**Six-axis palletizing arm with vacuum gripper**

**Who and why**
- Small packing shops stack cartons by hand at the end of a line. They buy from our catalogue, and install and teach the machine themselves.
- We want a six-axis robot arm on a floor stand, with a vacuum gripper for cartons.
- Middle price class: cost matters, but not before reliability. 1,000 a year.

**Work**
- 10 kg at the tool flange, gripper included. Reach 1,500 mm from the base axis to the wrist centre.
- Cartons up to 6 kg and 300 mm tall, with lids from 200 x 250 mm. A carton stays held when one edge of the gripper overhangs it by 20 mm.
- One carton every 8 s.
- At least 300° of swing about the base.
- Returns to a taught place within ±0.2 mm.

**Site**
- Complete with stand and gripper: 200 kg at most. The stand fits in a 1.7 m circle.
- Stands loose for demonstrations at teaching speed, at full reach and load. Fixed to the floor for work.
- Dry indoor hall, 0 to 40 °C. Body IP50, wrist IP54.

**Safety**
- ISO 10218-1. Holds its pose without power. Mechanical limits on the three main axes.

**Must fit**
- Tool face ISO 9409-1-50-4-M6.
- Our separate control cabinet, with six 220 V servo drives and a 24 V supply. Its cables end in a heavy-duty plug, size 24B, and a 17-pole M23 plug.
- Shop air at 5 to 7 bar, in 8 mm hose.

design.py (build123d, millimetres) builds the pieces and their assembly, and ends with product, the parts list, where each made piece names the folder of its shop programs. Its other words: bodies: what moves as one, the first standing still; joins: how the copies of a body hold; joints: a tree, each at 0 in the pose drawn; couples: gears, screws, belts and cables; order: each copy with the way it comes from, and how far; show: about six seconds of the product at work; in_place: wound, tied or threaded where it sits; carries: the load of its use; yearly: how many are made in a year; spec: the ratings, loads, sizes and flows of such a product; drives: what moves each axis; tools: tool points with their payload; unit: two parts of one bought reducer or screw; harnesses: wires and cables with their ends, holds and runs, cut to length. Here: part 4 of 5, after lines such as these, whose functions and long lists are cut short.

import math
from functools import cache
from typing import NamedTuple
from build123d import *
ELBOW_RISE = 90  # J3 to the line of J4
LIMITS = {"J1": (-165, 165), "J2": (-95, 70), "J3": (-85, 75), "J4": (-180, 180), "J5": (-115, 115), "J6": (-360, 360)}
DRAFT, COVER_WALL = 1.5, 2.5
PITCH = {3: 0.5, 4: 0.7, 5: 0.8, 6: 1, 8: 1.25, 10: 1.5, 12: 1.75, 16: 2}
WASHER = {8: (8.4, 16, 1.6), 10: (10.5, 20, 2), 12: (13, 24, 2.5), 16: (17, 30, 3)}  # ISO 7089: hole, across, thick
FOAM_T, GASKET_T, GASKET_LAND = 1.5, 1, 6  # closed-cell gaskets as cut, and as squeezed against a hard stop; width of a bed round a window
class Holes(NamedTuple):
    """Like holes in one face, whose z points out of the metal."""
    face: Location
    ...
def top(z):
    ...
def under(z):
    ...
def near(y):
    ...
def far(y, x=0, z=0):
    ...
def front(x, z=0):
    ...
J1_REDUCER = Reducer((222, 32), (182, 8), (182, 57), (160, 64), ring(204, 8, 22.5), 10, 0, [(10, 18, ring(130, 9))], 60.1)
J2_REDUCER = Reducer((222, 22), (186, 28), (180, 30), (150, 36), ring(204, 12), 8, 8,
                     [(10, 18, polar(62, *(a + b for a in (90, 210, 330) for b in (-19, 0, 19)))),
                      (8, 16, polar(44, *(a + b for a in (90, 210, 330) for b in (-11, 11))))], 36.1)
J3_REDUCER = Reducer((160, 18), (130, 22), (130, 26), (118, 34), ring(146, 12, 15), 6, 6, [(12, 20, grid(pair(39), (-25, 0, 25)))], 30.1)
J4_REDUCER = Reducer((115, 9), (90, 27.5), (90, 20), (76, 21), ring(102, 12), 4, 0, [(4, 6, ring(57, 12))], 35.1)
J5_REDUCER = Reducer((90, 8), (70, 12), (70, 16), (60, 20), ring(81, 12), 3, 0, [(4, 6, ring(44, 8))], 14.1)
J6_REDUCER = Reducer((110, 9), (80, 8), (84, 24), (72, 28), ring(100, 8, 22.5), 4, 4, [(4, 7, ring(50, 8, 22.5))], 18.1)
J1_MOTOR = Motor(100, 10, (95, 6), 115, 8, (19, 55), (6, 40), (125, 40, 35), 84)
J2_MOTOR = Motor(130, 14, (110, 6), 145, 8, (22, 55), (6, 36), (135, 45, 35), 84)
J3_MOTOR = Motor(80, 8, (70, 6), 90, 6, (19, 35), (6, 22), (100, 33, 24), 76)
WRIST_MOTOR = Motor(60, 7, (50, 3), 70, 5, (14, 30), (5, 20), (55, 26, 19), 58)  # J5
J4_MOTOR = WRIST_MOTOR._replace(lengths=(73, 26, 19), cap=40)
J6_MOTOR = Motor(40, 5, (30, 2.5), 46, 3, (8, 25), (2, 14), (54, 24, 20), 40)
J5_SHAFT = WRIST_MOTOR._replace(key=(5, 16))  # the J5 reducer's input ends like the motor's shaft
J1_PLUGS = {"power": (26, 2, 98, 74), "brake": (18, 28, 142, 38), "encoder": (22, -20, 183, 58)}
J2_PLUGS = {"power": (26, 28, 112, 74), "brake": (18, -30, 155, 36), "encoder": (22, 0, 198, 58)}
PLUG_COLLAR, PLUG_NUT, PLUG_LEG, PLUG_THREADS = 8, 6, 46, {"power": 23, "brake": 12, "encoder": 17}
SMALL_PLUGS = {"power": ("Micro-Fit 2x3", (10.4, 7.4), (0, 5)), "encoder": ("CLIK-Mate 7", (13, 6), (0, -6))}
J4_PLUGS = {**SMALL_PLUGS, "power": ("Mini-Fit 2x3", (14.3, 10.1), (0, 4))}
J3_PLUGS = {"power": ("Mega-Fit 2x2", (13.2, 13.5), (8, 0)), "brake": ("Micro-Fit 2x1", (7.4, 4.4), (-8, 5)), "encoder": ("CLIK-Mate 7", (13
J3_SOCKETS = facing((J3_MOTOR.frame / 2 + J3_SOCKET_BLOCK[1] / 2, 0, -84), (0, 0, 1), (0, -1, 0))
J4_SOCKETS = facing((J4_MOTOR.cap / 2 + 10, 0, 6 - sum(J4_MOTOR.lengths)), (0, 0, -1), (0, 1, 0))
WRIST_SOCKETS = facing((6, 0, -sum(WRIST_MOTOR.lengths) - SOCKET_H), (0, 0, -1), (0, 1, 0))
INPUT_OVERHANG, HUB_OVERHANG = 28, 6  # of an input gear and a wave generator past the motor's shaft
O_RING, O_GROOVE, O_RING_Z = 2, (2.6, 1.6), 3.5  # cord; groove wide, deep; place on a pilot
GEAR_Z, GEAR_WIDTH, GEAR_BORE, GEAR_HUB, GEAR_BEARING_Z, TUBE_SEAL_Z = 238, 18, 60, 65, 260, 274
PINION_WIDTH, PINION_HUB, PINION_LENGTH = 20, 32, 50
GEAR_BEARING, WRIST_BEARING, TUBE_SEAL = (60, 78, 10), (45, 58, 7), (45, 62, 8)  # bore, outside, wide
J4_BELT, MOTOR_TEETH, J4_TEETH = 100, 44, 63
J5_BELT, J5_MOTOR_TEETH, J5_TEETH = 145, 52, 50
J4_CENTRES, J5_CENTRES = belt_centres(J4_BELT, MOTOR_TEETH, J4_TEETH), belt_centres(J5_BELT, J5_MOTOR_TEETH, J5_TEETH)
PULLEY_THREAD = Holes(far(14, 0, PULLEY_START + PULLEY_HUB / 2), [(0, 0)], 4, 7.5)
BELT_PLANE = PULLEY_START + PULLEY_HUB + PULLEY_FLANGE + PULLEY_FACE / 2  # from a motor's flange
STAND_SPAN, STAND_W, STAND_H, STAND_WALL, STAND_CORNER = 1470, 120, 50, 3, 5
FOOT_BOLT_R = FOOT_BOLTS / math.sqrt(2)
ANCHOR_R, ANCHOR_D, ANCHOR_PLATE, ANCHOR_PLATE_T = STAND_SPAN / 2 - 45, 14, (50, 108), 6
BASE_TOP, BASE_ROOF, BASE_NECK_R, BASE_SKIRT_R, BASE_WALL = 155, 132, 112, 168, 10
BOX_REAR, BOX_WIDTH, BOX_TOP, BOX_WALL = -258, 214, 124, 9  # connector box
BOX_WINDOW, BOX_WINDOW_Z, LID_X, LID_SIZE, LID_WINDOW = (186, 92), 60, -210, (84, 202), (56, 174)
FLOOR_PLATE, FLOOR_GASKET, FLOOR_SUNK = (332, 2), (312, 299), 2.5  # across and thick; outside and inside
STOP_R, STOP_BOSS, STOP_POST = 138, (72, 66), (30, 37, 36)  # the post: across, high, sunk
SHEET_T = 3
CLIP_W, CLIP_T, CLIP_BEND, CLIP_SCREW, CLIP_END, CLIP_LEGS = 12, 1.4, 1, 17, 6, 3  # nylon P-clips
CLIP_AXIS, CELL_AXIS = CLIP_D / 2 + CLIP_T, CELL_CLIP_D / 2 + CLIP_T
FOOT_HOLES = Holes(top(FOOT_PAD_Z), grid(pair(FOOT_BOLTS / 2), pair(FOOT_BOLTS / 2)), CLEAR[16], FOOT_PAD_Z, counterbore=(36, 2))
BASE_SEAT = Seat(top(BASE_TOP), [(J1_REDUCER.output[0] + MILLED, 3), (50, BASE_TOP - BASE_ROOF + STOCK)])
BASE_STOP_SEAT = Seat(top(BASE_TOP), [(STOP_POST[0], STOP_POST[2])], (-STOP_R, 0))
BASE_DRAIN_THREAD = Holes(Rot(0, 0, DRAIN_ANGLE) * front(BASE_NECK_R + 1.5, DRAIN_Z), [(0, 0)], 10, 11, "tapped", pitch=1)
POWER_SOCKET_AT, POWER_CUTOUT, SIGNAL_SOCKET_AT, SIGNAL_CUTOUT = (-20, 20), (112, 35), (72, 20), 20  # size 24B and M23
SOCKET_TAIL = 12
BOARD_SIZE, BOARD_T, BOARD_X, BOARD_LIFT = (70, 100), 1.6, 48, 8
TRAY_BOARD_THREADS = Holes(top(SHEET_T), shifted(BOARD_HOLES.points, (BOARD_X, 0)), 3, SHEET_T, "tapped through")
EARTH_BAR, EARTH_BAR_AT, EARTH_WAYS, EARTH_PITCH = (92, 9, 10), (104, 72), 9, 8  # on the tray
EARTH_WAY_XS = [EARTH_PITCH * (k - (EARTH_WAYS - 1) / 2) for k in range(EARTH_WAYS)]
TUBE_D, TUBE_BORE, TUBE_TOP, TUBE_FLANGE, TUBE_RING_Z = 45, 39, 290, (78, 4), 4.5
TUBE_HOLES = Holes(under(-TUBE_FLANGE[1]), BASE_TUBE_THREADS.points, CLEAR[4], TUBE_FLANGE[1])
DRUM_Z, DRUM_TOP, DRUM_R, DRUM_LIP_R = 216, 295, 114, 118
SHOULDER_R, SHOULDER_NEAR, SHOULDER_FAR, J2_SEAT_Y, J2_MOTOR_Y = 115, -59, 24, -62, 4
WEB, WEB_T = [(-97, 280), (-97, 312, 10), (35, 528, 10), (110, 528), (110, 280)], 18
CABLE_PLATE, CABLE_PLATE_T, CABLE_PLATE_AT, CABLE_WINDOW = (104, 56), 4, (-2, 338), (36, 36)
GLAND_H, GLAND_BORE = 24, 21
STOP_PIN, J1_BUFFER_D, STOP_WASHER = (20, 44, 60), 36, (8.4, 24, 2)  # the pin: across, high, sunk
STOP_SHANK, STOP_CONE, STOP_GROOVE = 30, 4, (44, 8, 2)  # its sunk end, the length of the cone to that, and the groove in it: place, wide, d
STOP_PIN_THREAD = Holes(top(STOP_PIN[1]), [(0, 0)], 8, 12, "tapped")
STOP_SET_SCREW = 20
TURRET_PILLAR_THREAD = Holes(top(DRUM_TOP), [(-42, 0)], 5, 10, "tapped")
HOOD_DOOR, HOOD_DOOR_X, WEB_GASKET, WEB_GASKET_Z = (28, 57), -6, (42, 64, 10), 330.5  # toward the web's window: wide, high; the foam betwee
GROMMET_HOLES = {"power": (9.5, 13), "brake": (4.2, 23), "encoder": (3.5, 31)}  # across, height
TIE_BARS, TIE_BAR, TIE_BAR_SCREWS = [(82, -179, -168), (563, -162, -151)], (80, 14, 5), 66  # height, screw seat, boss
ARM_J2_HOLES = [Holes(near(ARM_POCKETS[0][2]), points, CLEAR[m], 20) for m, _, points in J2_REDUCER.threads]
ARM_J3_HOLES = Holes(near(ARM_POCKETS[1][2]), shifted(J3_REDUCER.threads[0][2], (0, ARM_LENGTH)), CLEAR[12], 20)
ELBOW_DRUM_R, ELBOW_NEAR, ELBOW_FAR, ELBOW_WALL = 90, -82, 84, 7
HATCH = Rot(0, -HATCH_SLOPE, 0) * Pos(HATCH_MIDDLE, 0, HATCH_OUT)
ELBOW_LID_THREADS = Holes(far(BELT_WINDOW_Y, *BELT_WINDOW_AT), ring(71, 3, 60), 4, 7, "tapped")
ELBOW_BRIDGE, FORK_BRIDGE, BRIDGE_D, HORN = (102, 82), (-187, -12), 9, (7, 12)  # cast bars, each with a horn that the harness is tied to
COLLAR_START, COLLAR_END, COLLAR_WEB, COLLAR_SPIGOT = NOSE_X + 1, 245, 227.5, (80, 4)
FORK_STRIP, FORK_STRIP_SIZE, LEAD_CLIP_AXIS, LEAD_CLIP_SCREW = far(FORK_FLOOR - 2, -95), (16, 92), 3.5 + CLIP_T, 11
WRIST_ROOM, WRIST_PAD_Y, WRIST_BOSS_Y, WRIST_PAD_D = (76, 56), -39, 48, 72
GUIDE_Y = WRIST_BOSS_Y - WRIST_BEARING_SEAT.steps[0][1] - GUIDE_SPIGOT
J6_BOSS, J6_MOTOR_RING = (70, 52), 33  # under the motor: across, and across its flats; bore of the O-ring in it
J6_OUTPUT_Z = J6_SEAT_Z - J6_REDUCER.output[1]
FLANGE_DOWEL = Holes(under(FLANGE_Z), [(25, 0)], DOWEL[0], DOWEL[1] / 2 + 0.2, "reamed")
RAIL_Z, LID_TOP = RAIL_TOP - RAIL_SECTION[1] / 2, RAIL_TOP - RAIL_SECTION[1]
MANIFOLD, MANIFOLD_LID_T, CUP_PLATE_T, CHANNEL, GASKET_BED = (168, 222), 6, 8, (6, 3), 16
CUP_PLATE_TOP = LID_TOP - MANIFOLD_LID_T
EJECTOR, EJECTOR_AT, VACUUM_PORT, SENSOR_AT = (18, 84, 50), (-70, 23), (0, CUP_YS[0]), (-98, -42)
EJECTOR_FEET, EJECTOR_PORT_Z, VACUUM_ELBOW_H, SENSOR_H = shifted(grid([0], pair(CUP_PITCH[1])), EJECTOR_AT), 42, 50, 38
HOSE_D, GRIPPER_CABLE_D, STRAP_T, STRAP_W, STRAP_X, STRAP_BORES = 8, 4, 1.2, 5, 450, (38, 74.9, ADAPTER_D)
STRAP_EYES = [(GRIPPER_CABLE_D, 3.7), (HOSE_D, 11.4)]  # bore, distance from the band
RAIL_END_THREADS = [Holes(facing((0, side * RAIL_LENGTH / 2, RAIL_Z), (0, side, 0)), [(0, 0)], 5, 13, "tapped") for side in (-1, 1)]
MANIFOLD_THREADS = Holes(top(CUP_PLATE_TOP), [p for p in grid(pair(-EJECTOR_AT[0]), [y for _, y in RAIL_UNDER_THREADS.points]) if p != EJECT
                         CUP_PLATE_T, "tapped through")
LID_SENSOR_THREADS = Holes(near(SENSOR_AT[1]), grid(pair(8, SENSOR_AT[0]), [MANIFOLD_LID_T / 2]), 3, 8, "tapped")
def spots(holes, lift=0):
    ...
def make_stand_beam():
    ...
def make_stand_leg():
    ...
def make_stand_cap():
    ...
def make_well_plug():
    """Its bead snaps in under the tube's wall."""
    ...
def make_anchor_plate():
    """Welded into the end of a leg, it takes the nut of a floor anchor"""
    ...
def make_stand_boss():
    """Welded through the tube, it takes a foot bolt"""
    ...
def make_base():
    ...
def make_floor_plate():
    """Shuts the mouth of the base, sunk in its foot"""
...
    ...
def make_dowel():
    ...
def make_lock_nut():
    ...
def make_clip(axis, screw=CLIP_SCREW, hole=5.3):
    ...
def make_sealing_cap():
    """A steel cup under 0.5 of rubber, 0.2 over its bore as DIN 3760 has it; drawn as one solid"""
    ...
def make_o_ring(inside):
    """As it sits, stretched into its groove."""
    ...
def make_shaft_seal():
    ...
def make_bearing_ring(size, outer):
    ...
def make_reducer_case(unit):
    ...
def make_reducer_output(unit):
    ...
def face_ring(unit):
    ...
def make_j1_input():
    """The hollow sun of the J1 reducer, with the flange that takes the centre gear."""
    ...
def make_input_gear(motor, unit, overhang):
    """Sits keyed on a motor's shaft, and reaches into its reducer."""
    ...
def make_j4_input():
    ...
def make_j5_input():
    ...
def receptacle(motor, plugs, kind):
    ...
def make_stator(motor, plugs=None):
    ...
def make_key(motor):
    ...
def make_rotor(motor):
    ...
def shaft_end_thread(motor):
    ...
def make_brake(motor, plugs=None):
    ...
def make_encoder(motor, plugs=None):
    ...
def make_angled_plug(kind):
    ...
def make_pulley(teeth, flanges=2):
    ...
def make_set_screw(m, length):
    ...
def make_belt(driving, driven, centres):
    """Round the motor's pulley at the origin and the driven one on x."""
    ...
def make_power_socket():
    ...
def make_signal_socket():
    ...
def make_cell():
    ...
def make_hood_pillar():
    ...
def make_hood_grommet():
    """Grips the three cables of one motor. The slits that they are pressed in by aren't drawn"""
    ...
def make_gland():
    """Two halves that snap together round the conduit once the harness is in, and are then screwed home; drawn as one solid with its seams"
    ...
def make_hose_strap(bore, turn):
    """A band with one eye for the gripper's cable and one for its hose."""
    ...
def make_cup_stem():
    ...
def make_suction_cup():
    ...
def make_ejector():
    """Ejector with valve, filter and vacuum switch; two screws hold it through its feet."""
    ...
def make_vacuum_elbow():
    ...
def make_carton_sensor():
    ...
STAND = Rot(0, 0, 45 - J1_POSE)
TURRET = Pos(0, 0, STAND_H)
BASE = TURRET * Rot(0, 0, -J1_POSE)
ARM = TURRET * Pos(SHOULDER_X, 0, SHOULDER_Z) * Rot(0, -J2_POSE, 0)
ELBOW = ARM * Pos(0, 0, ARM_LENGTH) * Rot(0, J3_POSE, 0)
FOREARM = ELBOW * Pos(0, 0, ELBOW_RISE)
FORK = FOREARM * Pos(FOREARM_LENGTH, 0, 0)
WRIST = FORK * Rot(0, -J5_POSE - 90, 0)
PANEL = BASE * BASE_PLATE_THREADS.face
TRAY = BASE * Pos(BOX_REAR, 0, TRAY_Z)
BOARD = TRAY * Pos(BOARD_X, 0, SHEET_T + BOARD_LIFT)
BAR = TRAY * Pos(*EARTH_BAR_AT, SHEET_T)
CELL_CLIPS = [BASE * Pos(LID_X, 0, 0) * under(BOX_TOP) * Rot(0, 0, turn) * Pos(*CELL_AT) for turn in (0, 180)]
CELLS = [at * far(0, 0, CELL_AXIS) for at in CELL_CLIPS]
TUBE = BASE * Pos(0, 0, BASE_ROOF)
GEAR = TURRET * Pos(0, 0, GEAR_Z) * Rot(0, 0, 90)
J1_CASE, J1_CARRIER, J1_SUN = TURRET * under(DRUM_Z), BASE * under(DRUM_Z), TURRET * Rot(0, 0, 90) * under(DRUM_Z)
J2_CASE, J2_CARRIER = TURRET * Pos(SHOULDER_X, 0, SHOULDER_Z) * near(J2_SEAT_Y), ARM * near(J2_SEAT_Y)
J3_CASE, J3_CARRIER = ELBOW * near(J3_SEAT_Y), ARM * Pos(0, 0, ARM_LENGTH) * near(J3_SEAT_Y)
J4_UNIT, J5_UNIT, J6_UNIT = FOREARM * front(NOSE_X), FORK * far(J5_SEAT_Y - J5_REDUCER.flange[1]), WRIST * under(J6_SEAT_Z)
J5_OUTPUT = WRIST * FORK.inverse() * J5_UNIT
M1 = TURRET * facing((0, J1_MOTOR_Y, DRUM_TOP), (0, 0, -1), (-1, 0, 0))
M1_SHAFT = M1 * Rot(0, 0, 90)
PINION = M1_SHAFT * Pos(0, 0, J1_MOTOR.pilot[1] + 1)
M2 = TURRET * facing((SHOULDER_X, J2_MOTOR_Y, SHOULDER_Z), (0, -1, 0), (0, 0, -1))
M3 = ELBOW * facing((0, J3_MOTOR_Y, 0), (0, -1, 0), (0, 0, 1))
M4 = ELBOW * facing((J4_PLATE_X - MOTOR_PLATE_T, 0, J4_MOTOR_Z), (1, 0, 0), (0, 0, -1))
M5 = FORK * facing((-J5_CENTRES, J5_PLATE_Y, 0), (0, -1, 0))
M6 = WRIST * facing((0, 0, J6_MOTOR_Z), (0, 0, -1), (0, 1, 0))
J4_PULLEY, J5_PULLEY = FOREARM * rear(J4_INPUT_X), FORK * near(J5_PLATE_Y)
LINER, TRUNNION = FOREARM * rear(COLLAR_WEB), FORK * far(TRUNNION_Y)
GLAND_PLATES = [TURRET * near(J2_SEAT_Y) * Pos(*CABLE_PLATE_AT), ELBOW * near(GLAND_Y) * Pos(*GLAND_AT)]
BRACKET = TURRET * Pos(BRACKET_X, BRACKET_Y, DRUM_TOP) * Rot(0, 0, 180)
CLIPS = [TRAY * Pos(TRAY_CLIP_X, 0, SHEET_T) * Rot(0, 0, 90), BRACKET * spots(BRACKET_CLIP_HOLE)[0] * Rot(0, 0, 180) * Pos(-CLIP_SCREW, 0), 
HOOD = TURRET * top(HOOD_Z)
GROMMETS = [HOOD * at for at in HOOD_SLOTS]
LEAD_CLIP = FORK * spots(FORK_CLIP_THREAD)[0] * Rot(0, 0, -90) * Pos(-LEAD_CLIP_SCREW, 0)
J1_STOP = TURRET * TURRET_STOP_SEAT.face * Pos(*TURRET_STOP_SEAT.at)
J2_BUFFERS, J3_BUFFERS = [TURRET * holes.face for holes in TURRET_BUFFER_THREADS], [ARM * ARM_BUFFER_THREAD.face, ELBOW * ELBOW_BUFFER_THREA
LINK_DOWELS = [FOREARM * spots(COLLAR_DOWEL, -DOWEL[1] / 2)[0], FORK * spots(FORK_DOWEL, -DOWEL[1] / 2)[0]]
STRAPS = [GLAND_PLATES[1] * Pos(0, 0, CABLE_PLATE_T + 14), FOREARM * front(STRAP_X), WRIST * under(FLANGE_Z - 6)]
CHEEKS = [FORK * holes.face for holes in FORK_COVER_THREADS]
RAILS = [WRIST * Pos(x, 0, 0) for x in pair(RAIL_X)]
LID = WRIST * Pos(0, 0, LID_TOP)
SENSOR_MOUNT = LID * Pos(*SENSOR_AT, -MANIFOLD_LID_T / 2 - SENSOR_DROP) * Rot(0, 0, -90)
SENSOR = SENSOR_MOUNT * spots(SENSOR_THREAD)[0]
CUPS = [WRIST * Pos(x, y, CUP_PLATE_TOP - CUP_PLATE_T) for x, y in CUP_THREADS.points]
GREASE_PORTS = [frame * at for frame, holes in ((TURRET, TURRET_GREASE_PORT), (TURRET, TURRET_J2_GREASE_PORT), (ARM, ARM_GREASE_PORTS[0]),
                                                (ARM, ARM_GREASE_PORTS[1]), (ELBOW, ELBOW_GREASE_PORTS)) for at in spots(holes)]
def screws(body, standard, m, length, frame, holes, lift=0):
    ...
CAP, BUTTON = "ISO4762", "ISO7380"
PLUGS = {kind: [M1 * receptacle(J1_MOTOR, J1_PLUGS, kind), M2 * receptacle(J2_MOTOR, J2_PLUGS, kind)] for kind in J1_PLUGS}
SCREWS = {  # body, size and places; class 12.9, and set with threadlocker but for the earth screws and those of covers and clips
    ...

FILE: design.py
    "Manifold screw": screws("flange", CAP, 4, 12, WRIST, MANIFOLD_THREADS._replace(points=[p for p in MANIFOLD_THREADS.points if p not in EJECTOR_FEET]),
                             LID_TOP - CUP_PLATE_TOP),
    "Ejector screw": screws("flange", CAP, 4, 16, WRIST, MANIFOLD_THREADS._replace(points=EJECTOR_FEET), LID_TOP - CUP_PLATE_TOP + 3),
    "Sensor screw": screws("flange", CAP, 3, 10, LID * Pos(0, 0, -MANIFOLD_LID_T), LID_SENSOR_THREADS, SHEET_T),
}
STOCK_RINGS = {"Tube": 46, "J1 case": 175, "J2 case": 180, "J3 case": 124, "J6 case": 75, "J1 motor": 90, "J2 motor": 105, "J3 motor": 65}  # free bores, 2% under their grooves
O_RINGS = {  # body, bore as fitted and place
    "Tube O-ring": ("base", BASE_SEAT.steps[1][0] - 2 * O_GROOVE[1], TUBE * Pos(0, 0, TUBE_RING_Z)),
    "J1 case O-ring": ("turret", J1_REDUCER.pilot[0] - 2 * O_GROOVE[1], J1_CASE * Pos(0, 0, -O_RING_Z)),
    "J2 case O-ring": ("turret", J2_REDUCER.pilot[0] - 2 * O_GROOVE[1], J2_CASE * Pos(0, 0, -O_RING_Z)),
    "J3 case O-ring": ("elbow", J3_REDUCER.pilot[0] - 2 * O_GROOVE[1], J3_CASE * Pos(0, 0, -O_RING_Z)),
    "J1 motor O-ring": ("turret", J1_MOTOR.pilot[0] - 2 * O_GROOVE[1], M1 * Pos(0, 0, O_RING_Z)),
    "J2 motor O-ring": ("turret", J2_MOTOR.pilot[0] - 2 * O_GROOVE[1], M2 * Pos(0, 0, O_RING_Z)),
    "J3 motor O-ring": ("elbow", J3_MOTOR.pilot[0] - 2 * O_GROOVE[1], M3 * Pos(0, 0, O_RING_Z)),
    "J1 face O-ring": ("base", face_ring(J1_REDUCER), J1_CARRIER * Pos(0, 0, J1_REDUCER.output[1] - O_GROOVE[1] / 2)),
    "J2 face O-ring": ("upper arm", face_ring(J2_REDUCER), J2_CARRIER * Pos(0, 0, J2_REDUCER.output[1] - O_GROOVE[1] / 2)),
    "J3 face O-ring": ("upper arm", face_ring(J3_REDUCER), J3_CARRIER * Pos(0, 0, J3_REDUCER.output[1] - O_GROOVE[1] / 2)),
    "J6 case O-ring": ("wrist", J6_REDUCER.pilot[0] - 2 * O_GROOVE[1], J6_UNIT * Pos(0, 0, -O_RING_Z)),
    "J6 motor O-ring": ("wrist", J6_MOTOR_RING, M6 * Pos(0, 0, O_GROOVE[1] / 2)),
    "J6 face O-ring": ("flange", face_ring(J6_REDUCER), J6_UNIT * Pos(0, 0, J6_REDUCER.output[1] - O_GROOVE[1] / 2)),
}


def fitted(name):
    _, size, places = SCREWS[name]
    return [at * make_screw(*size) for at in places]


def sealed(name):
    _, inside, at = O_RINGS[name]
    return at * make_o_ring(inside)


def copies(piece, places):
    return [at * piece for at in places]


if __name__ == "__main__":
    quarters = [STAND * Rot(0, 0, 90 * k) for k in range(4)]
    assembly = Compound(children=[
        STAND * make_stand_beam(),  # Stand beam-1
        *copies(make_stand_leg(), quarters[1::2]),  # Stand leg
        *copies(make_stand_cap(), [at * front(STAND_SPAN / 2, STAND_H / 2) for at in quarters]),  # Stand cap
        *copies(make_stand_boss(), [at * Pos(FOOT_BOLT_R, 0, 0) for at in quarters]),  # Stand boss
        *copies(make_anchor_plate(), [at * Pos(ANCHOR_R, 0, STAND_WALL) for at in quarters]),  # Anchor plate
        *copies(make_well_plug(), [at * Pos(ANCHOR_R, 0, STAND_H) for at in quarters]),  # Well plug
        BASE * make_base(),  # Base-1
        BASE * under(FLOOR_SUNK + GASKET_T) * make_floor_gasket(),  # Floor gasket-1
        BASE * under(FLOOR_SUNK) * make_floor_plate(),  # Floor plate-1
        PANEL * Pos(0, 0, -GASKET_T) * make_panel_gasket(),  # Panel gasket-1
        BASE * Pos(LID_X, 0, BOX_TOP - GASKET_T) * make_lid_gasket(),  # Lid gasket-1
        *copies(make_washer(*WASHER[16]), [BASE * at for at in spots(FOOT_HOLES, -2)]),  # Foot washer
        BASE * BASE_STOP_SEAT.face * Pos(*BASE_STOP_SEAT.at) * make_stop_post(),  # Stop post-1
        BASE * spots(BASE_DRAIN_THREAD, -1)[0] * make_drain_plug(),  # Drain plug-1
        PANEL * make_connector_plate(),  # Connector plate-1
        BASE * top(BOX_TOP) * make_box_lid(),  # Box lid-1
        PANEL * Pos(*POWER_SOCKET_AT, SHEET_T) * make_power_socket(),  # Power socket-1
        PANEL * Pos(*SIGNAL_SOCKET_AT, SHEET_T) * make_signal_socket(),  # Signal socket-1
        TRAY * make_board_tray(),  # Board tray-1
        BAR * make_earth_bar(),  # Earth bar-1
        *copies(make_washer(3.2, 6, BOARD_LIFT), [TRAY * at for at in spots(TRAY_BOARD_THREADS)]),  # Board spacer
        BOARD * make_encoder_board(),  # Encoder board-1
        *copies(make_cell(), CELLS),  # Backup cell
        *copies(make_clip(CLIP_AXIS), CLIPS[:2]),  # P-clip
        *copies(make_clip(CELL_AXIS), CELL_CLIPS),  # Cell clip
        *copies(make_lock_nut(), [at * Pos(CLIP_SCREW, 0, CLIP_LEGS) for at in CLIPS]),  # Clip nut
        TUBE * make_cable_tube(),  # Cable tube-1
        *copies(make_tube_bush(), [BASE * top(TUBE_TOP), TUBE * TUBE_HOLES.face]),  # Tube bush
        J1_CARRIER * make_reducer_output(J1_REDUCER),  # J1 reducer carrier-1
        J1_CASE * make_reducer_case(J1_REDUCER),  # J1 reducer case-1
        J1_SUN * make_j1_input(),  # J1 reducer sun-1
        GEAR * make_centre_gear(),  # Centre gear-1
        TURRET * top(GEAR_BEARING_Z) * make_bearing_ring(GEAR_BEARING, False),  # Gear bearing inner ring-1
        TURRET * top(GEAR_BEARING_Z) * make_bearing_ring(GEAR_BEARING, True),  # Gear bearing outer ring-1
        TURRET * top(TUBE_SEAL_Z) * make_shaft_seal(),  # Tube seal-1
        TURRET * make_turret(),  # Turret-1
        M1 * make_stator(J1_MOTOR, J1_PLUGS),  # J1 motor stator-1
        M1_SHAFT * make_rotor(J1_MOTOR),  # J1 motor rotor-1
        M1 * make_brake(J1_MOTOR, J1_PLUGS),  # J1 motor brake-1
        M1 * make_encoder(J1_MOTOR, J1_PLUGS),  # J1 motor encoder-1
        M1_SHAFT * make_key(J1_MOTOR),  # J1 key-1
        PINION * make_j1_pinion(),  # J1 pinion-1
        PINION * Pos(0, 0, PINION_LENGTH) * make_washer(6.4, 26, 2),  # Pinion washer-1
        J1_STOP * make_stop_pin(),  # Stop pin-1
        TURRET * far(STOP_SHANK / 2 - STOP_GROOVE[2] + STOP_SET_SCREW, STOP_R, DRUM_Z + STOP_GROOVE[0]) * make_set_screw(6, STOP_SET_SCREW),  # Stop set screw-1
        J1_STOP * make_washer(STOP_PIN[0] - 0.5, J1_BUFFER_D, STOP_PIN[1]),  # J1 buffer-1
        J1_STOP * STOP_PIN_THREAD.face * make_washer(*STOP_WASHER),  # Stop washer-1
        *copies(make_stop_block(), J2_BUFFERS),  # Stop block
        *copies(make_j3_buffer(), J3_BUFFERS),  # J3 buffer
        BRACKET * make_harness_bracket(),  # Harness bracket-1
        TURRET * spots(TURRET_PILLAR_THREAD, SHEET_T)[0] * make_hood_pillar(),  # Hood pillar-1
        TURRET * top(DRUM_TOP) * make_hood_gasket(),  # Hood gasket-1
        TURRET * near(SHOULDER_NEAR + WEB_T + WEB_GASKET[2]) * Pos(HOOD_DOOR_X, WEB_GASKET_Z) * make_web_gasket(),  # Web gasket-1
        HOOD * make_harness_hood(),  # Harness hood-1
        *copies(make_hood_grommet(), GROMMETS),  # Hood grommet
        GLAND_PLATES[0] * make_cable_plate(),  # Cable plate-1
        GLAND_PLATES[1] * make_gland_flange(),  # Gland flange-1
        *copies(make_gland(), [at * Pos(0, 0, CABLE_PLATE_T) for at in GLAND_PLATES]),  # Cable gland
        STRAPS[0] * make_hose_strap(STRAP_BORES[0], 90),  # Gland strap-1
        STRAPS[1] * make_hose_strap(STRAP_BORES[1], 0),  # Forearm strap-1
        STRAPS[2] * make_hose_strap(STRAP_BORES[2], 90),  # Adapter strap-1
        *copies(make_grease_plug(), GREASE_PORTS),  # Grease plug
        J2_CASE * make_reducer_case(J2_REDUCER),  # J2 reducer case-1
        J2_CARRIER * make_reducer_output(J2_REDUCER),  # J2 reducer carrier-1
        M2 * make_input_gear(J2_MOTOR, J2_REDUCER, INPUT_OVERHANG),  # J2 reducer input gear-1
        M2 * make_stator(J2_MOTOR, J2_PLUGS),  # J2 motor stator-1
        M2 * make_rotor(J2_MOTOR),  # J2 motor rotor-1
        M2 * make_brake(J2_MOTOR, J2_PLUGS),  # J2 motor brake-1
        M2 * make_encoder(J2_MOTOR, J2_PLUGS),  # J2 motor encoder-1

        M2 * make_key(J2_MOTOR),  # J2 key-1
        *copies(make_angled_plug("power"), PLUGS["power"]),  # Power plug
        *copies(make_angled_plug("brake"), PLUGS["brake"]),  # Brake plug
        *copies(make_angled_plug("encoder"), PLUGS["encoder"]),  # Encoder plug
        ARM * make_upper_arm(),  # Upper arm-1
        *copies(make_washer(*WASHER[10]), [ARM * at for at in spots(ARM_J2_HOLES[0])]),  # J2 carrier washer
        *copies(make_washer(*WASHER[8]), [ARM * at for at in spots(ARM_J2_HOLES[1])]),  # J2 inner washer
        *copies(make_washer(*WASHER[12]), [ARM * at for at in spots(ARM_J3_HOLES)]),  # J3 carrier washer
        *copies(make_tie_bar(), [ARM * far(boss, 0, z) for z, _, boss in TIE_BARS]),  # Tie bar
        J3_CARRIER * make_reducer_output(J3_REDUCER),  # J3 reducer carrier-1
        J3_CASE * make_reducer_case(J3_REDUCER),  # J3 reducer case-1
        M3 * make_input_gear(J3_MOTOR, J3_REDUCER, INPUT_OVERHANG),  # J3 reducer input gear-1
        M3 * make_stator(J3_MOTOR),  # J3 motor stator-1
        M3 * make_rotor(J3_MOTOR),  # J3 motor rotor-1
        M3 * make_brake(J3_MOTOR),  # J3 motor brake-1
        M3 * make_encoder(J3_MOTOR),  # J3 motor encoder-1
        M3 * make_key(J3_MOTOR),  # J3 key-1
        ELBOW * make_elbow_housing(),  # Elbow housing-1
        ELBOW * far(ELBOW_FAR) * make_j3_motor_shield(),  # J3 motor shield-1
        ELBOW * HATCH * make_elbow_gasket(),  # Elbow gasket-1
        ELBOW * HATCH * Pos(0, 0, GASKET_T) * make_elbow_cover(),  # Elbow cover-1
        ELBOW * ELBOW_LID_THREADS.face * Pos(0, 0, -GASKET_T) * make_belt_lid_gasket(),  # Belt lid gasket-1
        ELBOW * ELBOW_LID_THREADS.face * make_belt_lid(),  # Belt lid-1
        M4 * make_stator(J4_MOTOR),  # J4 motor stator-1
        M4 * make_rotor(J4_MOTOR),  # J4 motor rotor-1
        M4 * make_brake(J4_MOTOR),  # J4 motor brake-1
        M4 * make_encoder(J4_MOTOR),  # J4 motor encoder-1
        M4 * make_key(J4_MOTOR),  # J4 key-1
        M5 * make_stator(WRIST_MOTOR),  # Wrist motor stator-1
        M5 * make_rotor(WRIST_MOTOR),  # Wrist motor rotor-1
        M5 * make_brake(WRIST_MOTOR),  # Wrist motor brake-1
        M5 * make_encoder(WRIST_MOTOR),  # Wrist motor encoder-1
        M5 * make_key(WRIST_MOTOR),  # Wrist key-1
        *copies(make_motor_plate(), [M4, M5]),  # Motor plate
        M4 * make_pulley(MOTOR_TEETH),  # Motor pulley-1
        M5 * make_pulley(J5_MOTOR_TEETH),  # J5 motor pulley-1
        *copies(make_set_screw(4, 6), [at * spots(PULLEY_THREAD, -1)[0] for at in (M4, M5, J5_PULLEY)]),  # Pulley set screw
        M4 * Pos(0, 0, BELT_PLANE) * make_belt(MOTOR_TEETH, J4_TEETH, J4_CENTRES),  # J4 belt-1
        J4_PULLEY * make_j4_pulley(),  # J4 pulley-1
        J4_UNIT * make_reducer_case(J4_REDUCER),  # J4 reducer case-1
        J4_UNIT * make_reducer_output(J4_REDUCER),  # J4 reducer output-1
        J4_UNIT * make_j4_input(),  # J4 wave generator-1
        FOREARM * make_collar(),  # Collar-1
        LINER * make_cable_liner(),  # Cable liner-1
        FOREARM * make_forearm(),  # Forearm-1
        *copies(make_dowel(), LINK_DOWELS),  # Link dowel
        FORK * make_wrist_fork(),  # Wrist fork-1
        LEAD_CLIP * make_clip(LEAD_CLIP_AXIS, LEAD_CLIP_SCREW, 4.3),  # Lead clip-1
        M5 * Pos(0, 0, BELT_PLANE) * make_belt(J5_MOTOR_TEETH, J5_TEETH, J5_CENTRES),  # J5 belt-1
        J5_PULLEY * make_pulley(J5_TEETH, flanges=1),  # J5 pulley-1
        J5_PULLEY * make_key(J5_SHAFT),  # J5 key-1
        J5_UNIT * make_reducer_case(J5_REDUCER),  # J5 reducer case-1
        J5_OUTPUT * make_reducer_output(J5_REDUCER),  # J5 reducer output-1
        J5_UNIT * make_j5_input(),  # J5 wave generator-1
        *copies(make_wrist_gasket(), CHEEKS),  # Wrist gasket
        *copies(make_wrist_cover(), [at * Pos(0, 0, GASKET_T) for at in CHEEKS]),  # Wrist cover
        TRUNNION * make_trunnion(),  # Trunnion-1
        WRIST * far(WRIST_BOSS_Y - WRIST_BEARING[2]) * make_bearing_ring(WRIST_BEARING, False),  # Wrist bearing inner ring-1
        WRIST * far(WRIST_BOSS_Y - WRIST_BEARING[2]) * make_bearing_ring(WRIST_BEARING, True),  # Wrist bearing outer ring-1
        WRIST * make_wrist_body(),  # Wrist body-1
        WRIST * far(GUIDE_Y) * make_wire_guide(),  # Wire guide-1
        WRIST * make_j6_motor_mount(),  # J6 motor mount-1
        M6 * make_stator(J6_MOTOR),  # J6 motor stator-1
        M6 * make_rotor(J6_MOTOR),  # J6 motor rotor-1
        M6 * make_brake(J6_MOTOR),  # J6 motor brake-1
        M6 * make_encoder(J6_MOTOR),  # J6 motor encoder-1
        M6 * make_key(J6_MOTOR),  # J6 key-1
        M6 * make_input_gear(J6_MOTOR, J6_REDUCER, HUB_OVERHANG),  # J6 wave generator-1
        J6_UNIT * make_reducer_case(J6_REDUCER),  # J6 reducer case-1
        J6_UNIT * make_reducer_output(J6_REDUCER),  # J6 reducer output-1
        WRIST * make_tool_flange(),  # Tool flange-1
        WRIST * top(J6_OUTPUT_Z) * make_sealing_cap(),  # Flange cap-1
        WRIST * spots(FLANGE_DOWEL, -6)[0] * make_dowel(),  # Flange dowel-1
        WRIST * make_gripper_adapter(),  # Gripper adapter-1
        WRIST * make_gripper_post(),  # Gripper post-1
        WRIST * make_gripper_yoke(),  # Gripper yoke-1
        *copies(make_gripper_rail(), RAILS),  # Gripper rail
        *copies(make_gripper_side_plate(), [WRIST * holes.face for holes in RAIL_END_THREADS]),  # Gripper side plate
        LID * Pos(0, 0, -MANIFOLD_LID_T) * make_manifold_lid(),  # Manifold lid-1
        WRIST * top(CUP_PLATE_TOP - GASKET_T) * make_manifold_gasket(),  # Manifold gasket-1
        WRIST * make_cup_plate(),  # Cup plate-1
        *copies(make_cup_stem(), CUPS),  # Cup stem
        *copies(make_suction_cup(), CUPS),  # Suction cup
        LID * Pos(*EJECTOR_AT) * make_ejector(),  # Ejector-1
        LID * Pos(*VACUUM_PORT) * make_vacuum_elbow(),  # Vacuum elbow-1
        SENSOR_MOUNT * make_sensor_bracket(),  # Sensor bracket-1
        SENSOR * make_carton_sensor(),  # Carton sensor-1
        sealed("Tube O-ring"),  # Tube O-ring-1
        sealed("J1 case O-ring"),  # J1 case O-ring-1
        sealed("J2 case O-ring"),  # J2 case O-ring-1
        sealed("J3 case O-ring"),  # J3 case O-ring-1
        sealed("J1 motor O-ring"),  # J1 motor O-ring-1
        sealed("J2 motor O-ring"),  # J2 motor O-ring-1
        sealed("J3 motor O-ring"),  # J3 motor O-ring-1
        sealed("J1 face O-ring"),  # J1 face O-ring-1
        sealed("J2 face O-ring"),  # J2 face O-ring-1
        sealed("J3 face O-ring"),  # J3 face O-ring-1
        sealed("J6 case O-ring"),  # J6 case O-ring-1
        sealed("J6 motor O-ring"),  # J6 motor O-ring-1
        sealed("J6 face O-ring"),  # J6 face O-ring-1
        *fitted("Foot bolt"),  # Foot bolt
        *fitted("Floor screw"),  # Floor screw
        *fitted("Panel screw"),  # Panel screw
        *fitted("Lid screw"),  # Lid screw
        *fitted("Power socket screw"),  # Power socket screw
        *fitted("Socket screw"),  # Socket screw
        *fitted("Tray screw"),  # Tray screw
        *fitted("Earth screw"),  # Earth screw
        *fitted("Earth bar screw"),  # Earth bar screw
        *fitted("Tray clip screw"),  # Tray clip screw
        *fitted("Cell clip screw"),  # Cell clip screw
        *fitted("Board screw"),  # Board screw
        *fitted("Tube screw"),  # Tube screw
        *fitted("J1 carrier screw"),  # J1 carrier screw
        *fitted("J1 case screw"),  # J1 case screw
        *fitted("J1 motor screw"),  # J1 motor screw
        *fitted("Gear screw"),  # Gear screw
        *fitted("Pinion screw"),  # Pinion screw
        *fitted("Bracket screw"),  # Bracket screw
        *fitted("Hood ear screw"),  # Hood ear screw
        *fitted("Hood top screw"),  # Hood top screw
        *fitted("Bracket clip screw"),  # Bracket clip screw
        *fitted("Stop pin screw"),  # Stop pin screw
        *fitted("Stop block screw"),  # Stop block screw
        *fitted("Arm buffer screw"),  # Arm buffer screw
        *fitted("Elbow buffer screw"),  # Elbow buffer screw
        *fitted("Cable plate screw"),  # Cable plate screw
        *fitted("J2 case screw"),  # J2 case screw
        *fitted("J2 motor screw"),  # J2 motor screw
        *fitted("J2 gear screw"),  # J2 gear screw
        *fitted("J2 carrier screw"),  # J2 carrier screw
        *fitted("J2 inner screw"),  # J2 inner screw
        *fitted("J3 carrier screw"),  # J3 carrier screw
        *fitted("Lower tie screw"),  # Lower tie screw
        *fitted("Upper tie screw"),  # Upper tie screw
        *fitted("J3 case screw"),  # J3 case screw
        *fitted("J3 motor screw"),  # J3 motor screw
        *fitted("J3 gear screw"),  # J3 gear screw
        *fitted("Gland screw"),  # Gland screw
        *fitted("Nose screw"),  # Nose screw
        *fitted("Elbow cover screw"),  # Elbow cover screw
        *fitted("Elbow earth screw"),  # Elbow earth screw
        *fitted("Shield screw"),  # Shield screw
        *fitted("Belt lid screw"),  # Belt lid screw
        *fitted("J4 case screw"),  # J4 case screw
        *fitted("J4 motor screw"),  # J4 motor screw
        *fitted("J4 plate screw"),  # J4 plate screw
        *fitted("J4 pulley screw"),  # J4 pulley screw
        *fitted("Collar screw"),  # Collar screw
        *fitted("Liner screw"),  # Liner screw
        *fitted("Forearm screw"),  # Forearm screw
        *fitted("Fork screw"),  # Fork screw
        *fitted("J5 case screw"),  # J5 case screw
        *fitted("J5 motor screw"),  # J5 motor screw
        *fitted("J5 plate screw"),  # J5 plate screw
        *fitted("Trunnion screw"),  # Trunnion screw
        *fitted("Fork earth screw"),  # Fork earth screw
        *fitted("Lead clip screw"),  # Lead clip screw
        *fitted("Belt cover screw"),  # Belt cover screw
        *fitted("Wire cover screw"),  # Wire cover screw
        *fitted("J5 output screw"),  # J5 output screw
        *fitted("Guide screw"),  # Guide screw
        *fitted("Wrist earth screw"),  # Wrist earth screw
        *fitted("J6 motor screw"),  # J6 motor screw
        *fitted("J6 case screw"),  # J6 case screw
        *fitted("J6 hub screw"),  # J6 hub screw
        *fitted("Flange screw"),  # Flange screw
        *fitted("Adapter screw"),  # Adapter screw
        *fitted("Post screw"),  # Post screw
        *fitted("Yoke screw"),  # Yoke screw
        *fitted("Rail screw"),  # Rail screw
        *fitted("Near side screw"),  # Near side screw
        *fitted("Far side screw"),  # Far side screw
        *fitted("Cup plate screw"),  # Cup plate screw
        *fitted("Manifold screw"),  # Manifold screw
        *fitted("Ejector screw"),  # Ejector screw
        *fitted("Sensor screw"),  # Sensor screw
    ])


# ================================================================ product
def point(frame, x=0, y=0, z=0):
    return [round(v, 3) for v in (frame * Pos(x, y, z)).position]


def way(frame, x=0, y=0, z=0):
    return [round(v, 6) for v in ((frame * Pos(x, y, z)).position - frame.position).normalized()]


def every(name, count=1):
    return [f"{name}-{k + 1}" for k in range(len(SCREWS[name][2]) if name in SCREWS else count)]


def washers(name):
    return every(f"{name} washer", len(every(f"{name} screw")))


def first(*names):
    return [f"{name}-1" for name in names]


def made(name, material, finish, **more):
    return {name: {"folder": name.lower().replace(" ", "_"), "material": material, "finish": finish, **more}}


def bought(name, what, material, finish, grams, **more):
    return {name: {"bought": what, "material": material, "finish": finish, "grams": grams, **more}}


def female(*groups):
    return [{"male": False, "d": h.d, "pitch": PITCH[h.d], "from": point(at), "to": point(at, z=-h.depth)} for h in groups for at in spots(h)]


def male(d, pitch, length, at=Location()):
    return [{"male": True, "d": d, "pitch": pitch, "from": point(at), "to": point(at, z=-length)}]


def coupling_nut(kind):
    return [{"male": False, "d": PLUG_THREADS[kind], "pitch": 1, "from": [-PLUG_NUT, 0, 0], "to": [0, 0, 0]}]


def key_piece(name, motor):
    return {f"{name} key": {"bought": f"parallel key DIN 6885 A {motor.key[0]} x {motor.key[0]} x {motor.key[1]}", "material": "steel C45", "finish": "bright steel"}}


def motor_pieces(name, motor, what, grams, plugs=None):
    collar = lambda kind: male(PLUG_THREADS[kind], 1, PLUG_COLLAR, receptacle(motor, plugs, kind) * front(0)) if plugs else []
    what = f"AC servo motor {what}, 3000 rpm rated and 5000 at most, with shaft seal, 24 V spring brake and 17-bit multi-turn absolute encoder"
    return {**bought(f"{name} motor stator", what, "steel", "black paint", 0.58 * grams, threads=collar("power")),
            **bought(f"{name} motor rotor", what, "steel", "bright steel", 0.22 * grams, threads=female(shaft_end_thread(motor))),
            **bought(f"{name} motor brake", what, "steel", "black paint", 0.15 * grams, threads=collar("brake")),
            **bought(f"{name} motor encoder", what, "aluminium", "black plastic", 0.05 * grams, threads=collar("encoder")),
            **key_piece(name, motor)}


def reducer_pieces(joint, unit, what, output, inner, grams, inner_threads=()):
    threads = female(*[Holes(top(unit.output[1]), points, m, depth) for m, depth, points in unit.threads])
    return {**bought(f"{joint} reducer case", what, "alloy steel", "#5e5852 paint", grams[0]),
            **bought(f"{joint} reducer {output}", what, "alloy steel", "bright steel", grams[1], threads=threads),
            **bought(f"{joint} {inner}", what, "alloy steel", "bright steel", grams[2], threads=female(*inner_threads))}


def motor_case(name):
    return [f"{name} motor {part}-1" for part in ("stator", "brake", "encoder")]


def put(names, frame=Location(), travel=60, **direction):
    return {"put": names if isinstance(names, list) else [names], "from": way(frame, **(direction or {"z": 1})), "travel": travel}


def tighten(*names, travel=0):
    return [put(every(name), SCREWS[name][2][0], travel or SCREWS[name][1][2] + 2) for name in names]


def stretch(name):
    return {"put": first(name), "in_place": "wound"}  # the endless belt goes in slack with its motor, whose plate then slides to tension it


def clip_steps(k, screw):
    at = CLIPS[k - 1]
    return [put([*every("P-clip", 2), *every("Cell clip", 2)][k - 1], at, 30), put(screw, at, 14, z=-1), put(f"Clip nut-{k}", at, 30)]


def motor_steps(name, frame):
    return [put([*motor_case(name), f"{name} motor rotor-1"]), put(f"{name} key-1", frame, 20, x=1)]


def belt_drive(joint, motor, pulley, frame, k):
    return {"group": f"{joint} drive", "steps": [
        *motor_steps(motor, frame), put(f"Motor plate-{k}", frame), *tighten(f"{joint} motor screw"), put(f"{pulley}-1", frame),
        put(f"Pulley set screw-{k}", frame, 12, y=1)]}


def buffer_steps(buffer, screw, frame):
    return [put(buffer, frame, 10), put(screw, frame, 32)]


def geared_drive(joint, frame):
    return {"group": f"{joint} drive", "steps": [
        *motor_steps(joint, frame), put(f"{joint} motor O-ring-1", frame, 80), put(f"{joint} reducer input gear-1", frame), *tighten(f"{joint} gear screw")]}


def sealed_reducer(joint, frame, output="carrier"):
    return {"group": f"{joint} reducer", "steps": [
        put(first(f"{joint} reducer case", f"{joint} reducer {output}")), put(f"{joint} case O-ring-1", frame, z=-1), put(f"{joint} face O-ring-1", frame)]}


def axis_joint(name, on, moves, frame, pose, **direction):
    return {"name": name, "type": "hinge", "on": on, "moves": moves, "at": point(frame), "axis": way(frame, **direction),
            "range": [round(limit - pose, 1) for limit in LIMITS[name]]}


def spindle(name, on, frame):
    return {"name": name, "type": "hinge", "on": on, "moves": name, "at": point(frame), "axis": way(frame, z=1)}


# ---------------------------------------------------------------- wiring
# The cabinet stands apart; its two cables end at the sockets of the base.
#   Motor phases, 220 V PWM, one drive channel an axis: J1 7.5 A and J2 8 A on AWG14, J3 4.5 A on AWG16, J4 2.8 A on AWG22, J5 1.5 A and J6 1 A
#     on AWG24. Every contact bears three times that: 40 A (J1, J2) and 16 A in the power socket; 28, 28, 20, 9, 5 and 5 A at the motors.
#     The single wires lie in the castings, under the harness hood or in conduit; those of J1 and J2 leave the hood as the cores of jacketed cables.
#   Earth: the power socket's leading PE contact, the earth bar, and from there the base and each motor. The turret has the two AWG14 cores of its
#     motors. A bonding lead with no plug in it goes on from screw to screw: AWG14 to the elbow, AWG16 to the fork and to the J6 motor mount in the
#     wrist body, 0.04 ohm in all. The upper arm has no motor, and holds the harness only in conduit.
#   Brakes, 24 V from the cabinet's supply through one relay each, in a module of their own: 0.8 A (J1, J2), 0.4 A (J3), 0.3 A (wrist), on AWG24.
#   Encoders, 5 V 0.4 A in all, and one RS-485 pair an axis to its drive: signal socket, encoder board, one screened cable each. Each screen is on
#     pin 7 at both ends, and is earthed by the board's four screws. No two headers of the board have the same size.
#   Turn counters, 3.6 V 0.3 mA from the two cells, through the encoder board and the same cables.
#   Gripper, 24 V 0.2 A from the cabinet's I/O board: valve output, vacuum switch and carton sensor inputs, on the cable beside the air hose.
#   The stop buttons of cabinet and pendant drop the drives' contactor and the brake relays, so that all six spring brakes close.
AXES = {"J1": ("AWG14", 7.5, 0.8), "J2": ("AWG14", 8, 0.8), "J3": ("AWG16", 4.5, 0.4), "J4": ("AWG22", 2.8, 0.3), "J5": ("AWG24", 1.5, 0.3), "J6": ("AWG24", 1, 0.3)}
PHASE_CONTACTS = 6 + 16  # the power socket's 40 A and 16 A modules; the brakes' module follows them
SMALL_SOCKETS = {"J3": (M3 * J3_SOCKETS, "J3 motor stator-1", J3_PLUGS), "J4": (M4 * J4_SOCKETS, "J4 motor encoder-1", J4_PLUGS),
                 "J5": (M5 * WRIST_SOCKETS, "Wrist motor encoder-1", SMALL_PLUGS)}
# The wrist has a harness of its own. Its three plug pairs lie against the far wall, under the elbow cover: kind and height.
WRIST_AXES, PAIRS_AT = ("J5", "J6"), (48, 56.5)
WRIST_PAIRS = {"wrist power": ("Micro-Fit 2x6", 112), "J5 link": ("Micro-Fit 2x4", 130), "J6 link": ("Micro-Fit 2x5", 146)}
# The J6 motor's own leads end in two plug pairs, which lie to hand under the wire cover: kind and place.
J6_PAIRS = {"J6 power": ("Micro-Fit 2x3", (-138, 55, -41.5)), "J6 encoder": ("Micro-Fit 2x4", (-138, 69, -41.5))}
# The jackets of the J1 and J2 cables begin well inside the hood: place and way.
JACKETS = {"J1 power": ((-56, 2, 315), (0, 1, -0.5)), "J1 brake": ((-56, 7, 332), (0, 1, -1.3)), "J2 power": ((0, 18, 310), (1, -0.1, 0)), "J2 brake": ((2, 18, 320), (1, -0.1, 0))}
EJECTOR_PLACE = LID * Pos(*EJECTOR_AT)


def through(frame, *places):
    return [point(frame, *place) for place in places]


def end(frame, at, out, **words):
    return {**words, "at": point(frame, *at), "out": way(frame, *out)}


def hold(frame, at, along, **words):
    return {**words, "at": point(frame, *at), "along": way(frame, *along)}


def arm_ties(x, lift):
    return {name: hold(ARM, (x, boss + TIE_BAR[2] + lift, z), (0, 0, 1), tie=bar)
            for name, bar, (z, _, boss) in zip(("shoulder tie", "elbow tie"), every("Tie bar", 2), TIE_BARS)}


def strap_holds(line, eye):
    return {f"{line} at {name}": hold(frame, (0, -bore / 2 - STRAP_EYES[eye][1], 0), along, by=f"{name.title()} strap-1")
            for name, frame, bore, along in zip(("gland", "forearm", "adapter"), STRAPS, STRAP_BORES, ((1, 0, 0), (0, 0, 1), (1, 0, 0)))}


def motor_ends(*joints):
    ends = {}
    for kind, pins in (("power", 4), ("brake", 2), ("encoder", 7)):
        for k, joint in enumerate(("J1", "J2")):
            ends[f"{joint} {kind}"] = end(PLUGS[kind][k], (J1_PLUGS[kind][3] - PLUG_COLLAR, 0, PLUG_LEG), (0, 0, 1), by=f"M{PLUG_THREADS[kind]} {pins}", fitted_in_place=True,
                                          on=f"{joint} motor {kind.replace('power', 'stator')}-1", drawn=f"{kind.title()} plug-{k + 1}", keyed="by reach and axis label")
    for joint, (frame, owner, plugs) in SMALL_SOCKETS.items():
        for kind, (plug, _, at) in plugs.items():
            ends[f"{joint} {kind}"] = end(frame, at, (0, 0, 1), on=owner, by=plug, row=way(frame, x=1), keyed="by reach and axis label")
    return {name: words for name, words in ends.items() if name.startswith(joints)}


def pair_ends(side):
    return {name: end(ELBOW, (*PAIRS_AT, z), (side, 0, 0), on="Elbow housing-1", by=plug, row=way(ELBOW, z=1), **({"mates": f"Arm.{name}", "after": "@panel"} if side < 0 else {}))
            for name, (plug, z) in WRIST_PAIRS.items()}


def j6_pair_ends(side):
    return {name: end(FORK, at, (side, 0, 0), on="Wrist fork-1", by=plug, row=way(FORK, y=1), **({"mates": f"Wrist.{name}", "after": "Fork earth screw-1"} if side > 0 else {}))
            for name, (plug, at) in J6_PAIRS.items()}


def earth_lug(screw, k, out):
    at = SCREWS[screw][2][k - 1]
    return end(at, (0, 0, 0), out, on=f"{screw}-{k}", by="ring M4", row=way(at, z=1), after=f"{screw}-{k}")


def grommet_holds():
    return {f"J{k} {kind} grommet": hold(frame, (0, height, -COVER_WALL / 2), (0, 0, 1), by=f"Hood grommet-{k}", after="@hood")
            for k, frame in enumerate(GROMMETS, 1) for kind, (_, height) in GROMMET_HOLES.items()}


def bar_end(*ways):
    middle = sum(EARTH_WAY_XS[k] for k in ways) / len(ways)
    return end(BAR, (middle, -EARTH_BAR[1] / 2, EARTH_BAR[2] / 2), (0, -1, 0), on="Earth bar-1", by="ferrule", row=way(BAR, x=1), pitch=EARTH_PITCH)


def inlet_pins(joint):
    """Of U, V, W, earth and the brake's two wires, as in the next two."""
    k = list(AXES).index(joint)
    return [*(f"power.{3 * k + pin}" for pin in (1, 2, 3)), f"earth bar.{k + 1}", *(f"power.{PHASE_CONTACTS + 2 * k + pin}" for pin in (1, 2))]


def pair_pins(joint):
    return [f"wrist power.{6 * WRIST_AXES.index(joint) + pin}" for pin in range(1, 7)]


def motor_pins(joint):
    brake = ("power.5", "power.6") if joint in ("J4", *WRIST_AXES) else ("brake.1", "brake.2")
    return [f"{joint} {pin}" for pin in ("power.1", "power.2", "power.3", "power.4", *brake)]


def jacket_pins(joint):
    return [pin.replace(".", " jacket.") for pin in motor_pins(joint)]


def jacketed_tails(joint):
    cores = [(net, pin.split("."), wire.split()[-1], amps) for net, _, pin, wire, amps in motor_wires(joint, jacket_pins, motor_pins)]
    return [{"kind": f"{section} robot cable", "d": GROMMET_HOLES[kind][0], "from": f"{joint} {kind} jacket", "to": f"{joint} {kind}",
             "cores": [[net, pin, pin, colour, amps] for net, (plug, pin), colour, amps in cores if plug.endswith(kind)]}
            for kind, section in (("power", "4x2.1"), ("brake", "2x0.25"))]


def motor_wires(joint, starts, ends):
    size, amps, brake_amps = AXES[joint]
    kinds = [*((f"{joint}_{phase}", f"{size} flex {colour}", amps) for phase, colour in zip("UVW", ("red", "white", "black"))), ("PE", f"{size} flex green-yellow", 0),
             (f"{joint}_BRAKE", "AWG24 flex orange", brake_amps), (f"{joint}_BRAKE_0V", "AWG24 flex blue", brake_amps)]
    return [[net, a, b, wire, load] for (net, wire, load), a, b in zip(kinds, starts(joint), ends(joint))]


def encoder_cable(joint, start, finish):
    cores = (("+5V", "red", 0.07), ("GND", "black", 0.07), (f"{joint}_A", "blue", 0.02), (f"{joint}_B", "violet", 0.02), ("VBAT", "orange", 0.001), ("GND", "brown", 0.001),
             ("SCREEN", "grey", 0))
    return {"kind": "3x2x0.08 screened robot cable with drain wire", "d": 3.5, "from": f"{joint} {start}", "to": f"{joint} {finish}",
            "cores": [[net, str(pin), str(pin), colour, amps] for pin, (net, colour, amps) in enumerate(cores, 1)]}


def sleeved(*via, cover="sleeve"):
    return {"via": list(via), "cover": cover}


SIGNAL_NETS = ["+5V_IN", "GND", *(f"{joint}_{line}" for joint in AXES for line in "AB"), "SCREEN"]
ARM_HARNESS = {
    "name": "Arm", "after": "@panel",
    "ends": {
        "power": end(PANEL, (*POWER_SOCKET_AT, SHEET_T - SOCKET_TAIL), (0, 0, -1), on="Connector plate-1", drawn="Power socket-1", by="heavy-duty 34", amps=16,
                     fitted_in_place=True),
        "earth bar": bar_end(2, EARTH_WAYS - 1), "elbow earth": earth_lug("Elbow earth screw", 1, (1, 0, 0)),
        **{f"{name} jacket": hold(TURRET, *place, by="strip", body="turret") for name, place in JACKETS.items()},
        **{f"{joint} header": {"board": "Encoder board-1", "ref": f"J{k}"} for k, joint in enumerate(AXES, 1)},
        **motor_ends("J1", "J2", "J3", "J4"), **pair_ends(1)},
    "holds": {
        "base tie": hold(CLIPS[0], (0, 0, CLIP_AXIS), (0, -1, 0), by="P-clip-1"),
        "turret tie": hold(CLIPS[1], (0, 0, CLIP_AXIS), (0, -1, 0), by="P-clip-2"),
        "J1 fork": hold(TURRET, (-60, -4, 358), (0, -0.1, -1)),
        "J2 fork": hold(TURRET, (-47, 8.5, 356), (0, 0, -1), tie="Hood pillar-1"),
        **grommet_holds(),
        "turret gland": hold(GLAND_PLATES[0], (0, 0, CABLE_PLATE_T + GLAND_H / 2), (0, 0, 1), by="Cable gland-1", after="Cable gland-1"),
        **arm_ties(0, 12),
        "elbow gland": hold(GLAND_PLATES[1], (0, 0, CABLE_PLATE_T + GLAND_H / 2), (0, 0, -1), by="Cable gland-2", after="Cable gland-2"),
        "elbow fork": hold(ELBOW, (42, -22, 110), (-1, 0.8, -0.2)),
        "wrist fork": hold(ELBOW, (78, 4, 116), (0.1, 1, 0))},
    "runs": [
        sleeved("power", 158, point(TRAY, 70, 12, 58), "base tie", cover="ties"), ["earth bar", 85, "base tie"],
        *[[f"{joint} header", 125, "base tie"] for joint in AXES],
        sleeved("base tie", 412, *through(TURRET, (-20, 0, 60), (0, 0, BASE_ROOF), (0, 0, DRUM_Z), (-2, 0, TUBE_TOP)), "turret tie", cover="braid"),
        sleeved("turret tie", 122, *through(TURRET, (-14, 5, 401), (-38, 11, 408), (-59, 3, 390)), "J1 fork", cover="ties"),
        ["J1 fork", 50, "J1 power jacket", 27.5, "J1 power grommet", 128, *through(TURRET, (-66, 58, 309), (-100, 78, 312)), "J1 power"],
        ["J1 fork", 31, "J1 brake jacket", 26, "J1 brake grommet", 135, *through(TURRET, (-61, 62, 323), (-80, 100, 348)), "J1 brake"],
        ["J1 fork", 50, "J1 encoder grommet", 145, *through(TURRET, (-63, 54, 336), (-90, 64, 376)), "J1 encoder"],
        sleeved("turret tie", 92, *through(TURRET, (-11, 6, 393), (-29, 15, 397), (-46, 12, 378)), "J2 fork", cover="ties"),
        ["J2 fork", 86, *through(TURRET, (-44, 14, 328), (-22, 19, 312)), "J2 power jacket", 29, "J2 power grommet", 180, *through(TURRET, (74, 32, 310), (145, 36, 304)), "J2 power"],
        ["J2 fork", 77, *through(TURRET, (-42, 14, 334), (-22, 19, 322)), "J2 brake jacket", 27, "J2 brake grommet", 155, *through(TURRET, (72, 34, 323), (112, 76, 334)), "J2 brake"],
        ["J2 fork", 97, *through(TURRET, (-41, 15, 338), (-18, 20, 329)), "J2 encoder grommet", 220, *through(TURRET, (74, 32, 331), (144, 90, 336)), "J2 encoder"],
        sleeved("turret tie", 230, *through(TURRET, (-14, -6, 401), (-35, -14, 408), (-56, -16, 388), (-54, -16, 356), (-32, -18, 339), (-10, -32, 338)), "turret gland", cover="ties"),
        sleeved("turret gland", 515, *through(TURRET, (10, -160, 318), (44, -215, 294), (92, -240, 290), (140, -238, 312), (160, -218, 373), (158, -180, 442)),
                "shoulder tie", cover="slit conduit 17"),
        sleeved("shoulder tie", 488, *through(ARM, (4, -142, 220), (16, -132, 460)), "elbow tie", cover="slit conduit 17"),
        sleeved("elbow tie", 335, *through(ARM, (-4, -150, 612), (-26, -178, 662), (-20, -196, 718), (20, -172, 762)), "elbow gland", cover="slit conduit 17"),
        ["elbow gland", 80, point(ELBOW, 60, -44, 124), "elbow fork"],
        ["elbow fork", 125, *through(ELBOW, (28, 14, 104), (22, 34, 80), (12, 36, 58)), "J3 power"],
        ["elbow fork", 135, *through(ELBOW, (24, 14, 104), (16, 34, 80), (0, 38, 62)), "J3 brake"],
        ["elbow fork", 165, *through(ELBOW, (32, 14, 104), (30, 34, 78), (8, 26, 48)), "J3 encoder"],
        ["elbow fork", 110, *through(ELBOW, (-8, -8, 104), (-34, -4, 108)), "J4 power"],
        ["elbow fork", 145, *through(ELBOW, (4, -28, 110), (-28, -34, 118), (-44, -14, 124)), "J4 encoder"],
        ["elbow fork", 115, *through(ELBOW, (4, -24, 101), (-34, -35, 99)), "elbow earth"],
        ["elbow gland", 100, point(ELBOW, 72, -42, 124), "wrist fork"],
        *[["wrist fork", 85 + 5 * k, point(ELBOW, 88, 42, (z + 116) / 2), name] for k, (name, (_, z)) in enumerate(WRIST_PAIRS.items())]],
    "wires": [*(wire for joint, pins in zip(AXES, (jacket_pins, jacket_pins, motor_pins, motor_pins, pair_pins, pair_pins)) for wire in motor_wires(joint, inlet_pins, pins)),
              ["PE", f"earth bar.{len(AXES) + 1}", "elbow earth.1", "AWG14 flex green-yellow"]],
    "cables": [encoder_cable(joint, "header", "link" if joint in WRIST_AXES else "encoder") for joint in AXES] + jacketed_tails("J1") + jacketed_tails("J2"),
}

WRIST_HARNESS = {
    "name": "Wrist", "after": "Fork earth screw-1",
    "ends": {**pair_ends(-1), **motor_ends("J5"), **j6_pair_ends(-1),
             "elbow earth": earth_lug("Elbow earth screw", 2, (1, 0, 0)), "fork earth": earth_lug("Fork earth screw", 1, (-1, 0, 0))},
    "holds": {
        "J4 tie": hold(ELBOW, (ELBOW_BRIDGE[0] - 8.5, 0, ELBOW_RISE + 1.5), (1, 0, 0), tie="Elbow housing-1", after="Fork screw-6"),
        "wrist tie": hold(FORK, (FORK_BRIDGE[0] - 8.5, FORK_BRIDGE[1] + 9, 0), (1, 0.15, 0), tie="Wrist fork-1")},
    "runs": [
        # The three tails are staggered, so that their housings pass the liner one behind the other.
        *[[name, 145 + 20 * k, *through(ELBOW, (16, 42, z - 10), (36, 22, 102), (70, 3, 93)), "J4 tie"] for k, (name, (_, z)) in enumerate(WRIST_PAIRS.items())],
        sleeved("J4 tie", 426, *through(FOREARM, (COLLAR_END, 0, 0), (375, 0, -16)), "wrist tie", cover="braid"),
        ["wrist tie", 135, *through(FORK, (-179, 36, -4), (-160, 76, -4)), "J5 power"],
        ["wrist tie", 175, *through(FORK, (-179, 36, 2), (-156, 72, 2)), "J5 encoder"],
        ["wrist tie", 110, *through(FORK, (-179, 30, -10), (-172, 52, -28)), "J6 power"],
        ["wrist tie", 130, *through(FORK, (-179, 36, -6), (-180, 62, -16), (-169, 72, -32)), "J6 encoder"],
        ["elbow earth", 165, *through(ELBOW, (-34, -20, 98), (10, -12, 95), (70, -2, 92)), "J4 tie"],
        ["wrist tie", 150, *through(FORK, (-179, 36, 10), (-160, 66, 26)), "fork earth"]],
    "wires": [*(wire for joint in WRIST_AXES for wire in motor_wires(joint, pair_pins, motor_pins)), ["PE", "elbow earth.1", "fork earth.1", "AWG16 flex green-yellow"]],
    "cables": [encoder_cable(joint, "link", "encoder") for joint in WRIST_AXES],
}
